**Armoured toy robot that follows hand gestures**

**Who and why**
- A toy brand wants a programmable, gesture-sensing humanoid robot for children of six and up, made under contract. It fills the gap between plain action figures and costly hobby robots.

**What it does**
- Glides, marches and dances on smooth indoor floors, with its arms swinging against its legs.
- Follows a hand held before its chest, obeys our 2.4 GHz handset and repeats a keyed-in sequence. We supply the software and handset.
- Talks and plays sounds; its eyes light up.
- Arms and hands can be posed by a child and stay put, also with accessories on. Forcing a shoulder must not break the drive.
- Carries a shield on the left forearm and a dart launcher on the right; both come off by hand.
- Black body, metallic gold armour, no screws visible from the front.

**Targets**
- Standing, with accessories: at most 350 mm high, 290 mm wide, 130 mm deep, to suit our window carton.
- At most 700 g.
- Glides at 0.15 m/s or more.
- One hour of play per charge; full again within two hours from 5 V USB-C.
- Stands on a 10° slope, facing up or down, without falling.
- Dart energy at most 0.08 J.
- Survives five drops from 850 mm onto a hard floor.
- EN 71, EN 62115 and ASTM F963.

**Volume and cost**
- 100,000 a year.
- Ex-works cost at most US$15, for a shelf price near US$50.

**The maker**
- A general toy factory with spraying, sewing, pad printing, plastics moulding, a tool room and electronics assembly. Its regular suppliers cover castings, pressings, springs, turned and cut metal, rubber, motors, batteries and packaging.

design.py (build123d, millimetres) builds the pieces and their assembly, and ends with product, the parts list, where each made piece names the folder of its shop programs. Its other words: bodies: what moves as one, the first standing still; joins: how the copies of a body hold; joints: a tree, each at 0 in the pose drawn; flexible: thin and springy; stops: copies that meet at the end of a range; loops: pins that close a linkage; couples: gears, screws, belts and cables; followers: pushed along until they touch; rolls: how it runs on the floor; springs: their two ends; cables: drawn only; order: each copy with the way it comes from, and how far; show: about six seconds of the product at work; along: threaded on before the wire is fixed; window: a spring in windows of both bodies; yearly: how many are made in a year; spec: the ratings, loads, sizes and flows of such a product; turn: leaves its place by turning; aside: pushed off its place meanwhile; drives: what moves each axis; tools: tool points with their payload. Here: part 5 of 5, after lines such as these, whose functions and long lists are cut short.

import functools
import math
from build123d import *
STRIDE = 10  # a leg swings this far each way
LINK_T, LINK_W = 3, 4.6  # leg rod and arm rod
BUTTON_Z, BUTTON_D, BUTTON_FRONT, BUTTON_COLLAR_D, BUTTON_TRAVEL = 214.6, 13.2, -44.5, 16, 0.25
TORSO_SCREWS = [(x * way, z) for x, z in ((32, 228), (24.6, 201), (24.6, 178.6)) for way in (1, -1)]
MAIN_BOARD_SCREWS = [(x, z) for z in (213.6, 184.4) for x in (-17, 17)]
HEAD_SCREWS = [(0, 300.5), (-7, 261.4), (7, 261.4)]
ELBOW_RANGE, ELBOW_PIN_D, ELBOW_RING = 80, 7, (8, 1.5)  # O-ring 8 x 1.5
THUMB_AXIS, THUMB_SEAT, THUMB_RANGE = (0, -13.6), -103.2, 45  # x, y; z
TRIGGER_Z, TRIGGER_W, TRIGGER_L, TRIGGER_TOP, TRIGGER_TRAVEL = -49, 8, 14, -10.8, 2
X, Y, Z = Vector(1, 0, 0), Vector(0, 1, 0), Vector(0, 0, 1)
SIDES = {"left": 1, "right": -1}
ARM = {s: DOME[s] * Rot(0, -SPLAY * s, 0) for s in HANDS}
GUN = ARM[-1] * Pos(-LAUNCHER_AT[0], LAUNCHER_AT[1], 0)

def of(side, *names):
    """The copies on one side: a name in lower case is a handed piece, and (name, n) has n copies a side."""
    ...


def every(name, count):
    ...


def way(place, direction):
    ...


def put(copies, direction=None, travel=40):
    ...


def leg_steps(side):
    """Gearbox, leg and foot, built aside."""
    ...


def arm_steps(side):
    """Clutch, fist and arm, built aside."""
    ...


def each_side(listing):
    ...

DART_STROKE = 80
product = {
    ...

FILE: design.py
    "order": [
        *each_side(leg_steps),
        *each_side(arm_steps),
        {"group": "sensors", "steps": [put("Sensor board-1"), put(["Switch-1", "Switch plunger-1"], -Y, 10)]},
        {"group": "board", "steps": [put("Main board-1"), put("Charging socket-1", Y, 15)]},
        {"group": "front", "steps": [
            put("Torso front-1"), put(["Chest plate-1", "Groin trim-1"], -Y), put(every("Chest plate screw", 2), Y), put(["Sensor bezel-1", "Power button-1", "Cell pad-1"], Y, 50),
            put("@sensors", Y), put(every("Sensor board screw", 2), Y), put("Cell-1", Y),
        ]},
        {"group": "back", "steps": [
            put("Torso back-1"), put(["Speaker-1", "Speaker cone-1", "Speaker gasket-1", "Speaker terminals-1"], -Y), put("Speaker clamp-1", -Y), put(every("Speaker screw", 2), -Y), put("@board", -Y), put(every("Main board screw", len(MAIN_BOARD_SCREWS)), -Y),
        ]},
        {"group": "head", "steps": [
            put("Helmet front-1"), put("Visor-1", Y), put("Eye board-1", Y, 20), put(every("Eye board screw", 2), Y, 20), put("Helmet back-1", Y), put(every("Helmet screw", len(HEAD_SCREWS)), Y),
        ]},
        {"group": "hips", "steps": [
            put("Hip frame-1"),
            put(["Hip axle-1", "Rod pin-1"], X, 70),
            put("Rocker-1", Y, 20),
            *(put(f"@{side} leg", X * s, 50) for side, s in SIDES.items()),
            *(put(of(side, name), X * s, 20) for side, s in SIDES.items() for name in ("Hip ring", "thigh plate")),
        ]},
        # The front shell lies face down in a nest that also carries the limbs. Each arm is laid in its cradles, and its rod is slid onto its pin
        put("@front"),
        put("@hips", Y, 70),
        *({**put(f"@{side} arm", Y, 70), "aside": {of(side, "Arm rod")[0]: [-(LINK_T + 0.6) * s, 0, 0]}} for side, s in SIDES.items()),
        put("@head", Y, 60),
        # The leads are plugged in before the back closes; those of the motors are tacked beside their tags with hot melt
        put("@back", Y, 50),
        put(every("Torso screw", len(TORSO_SCREWS)), Y),
        {
            "group": "catch",
            "steps": [put("Dart-1"), {"put": ["Trigger-1"], "path": [way(GUN, Y * TRIGGER_TRAVEL), way(GUN, Z * 20)]}, put("Trigger spring-1", way(GUN, Y), 10)],
        },
        {"group": "plunger", "steps": [put("Plunger-1"), put("Launcher spring-1", way(GUN, Z), 12)]},
        {"group": "launcher", "steps": [
            put("Launcher outer-1"), put("@plunger", way(GUN, X), 20), put("@catch", way(GUN, X), 20), put("Launcher inner-1", way(GUN, X), 20), put(every("Launcher screw", 2), way(GUN, X), 20),
        ]},
        put("@launcher", way(GUN, -X), 30),
        put("Shield-1", way(ARM[1], X), 30),
    ],
    "show": [
        {"move": {"button": BUTTON_TRAVEL}, "light": True, "seconds": 0.3},
        {"move": {"button": 0, "left hip": -STRIDE, "roll": 40}, "seconds": 0.7},
        {"move": {"left hip": STRIDE, "roll": 100}, "seconds": 0.9},
        {"move": {"left hip": -STRIDE, "roll": 160}, "seconds": 0.9},
        {"move": {"left hip": 0, "roll": 260, "left shoulder": 20, "left elbow": ELBOW_RANGE, "right shoulder": 50, "right elbow": 30}, "seconds": 1.4},
        {"move": {"right wrist": 45, "left thumb": THUMB_RANGE, "right thumb": THUMB_RANGE, "trigger": TRIGGER_TRAVEL}, "seconds": 0.8},
        {"move": {"dart": DART_STROKE}, "seconds": 0.3},
        {"move": {"roll": 160}, "seconds": 0.7},
    ],
    "spec": {"grams": 550, "size": [260, 110, 310], "volts": 3.7, "run_hours": 1},
}
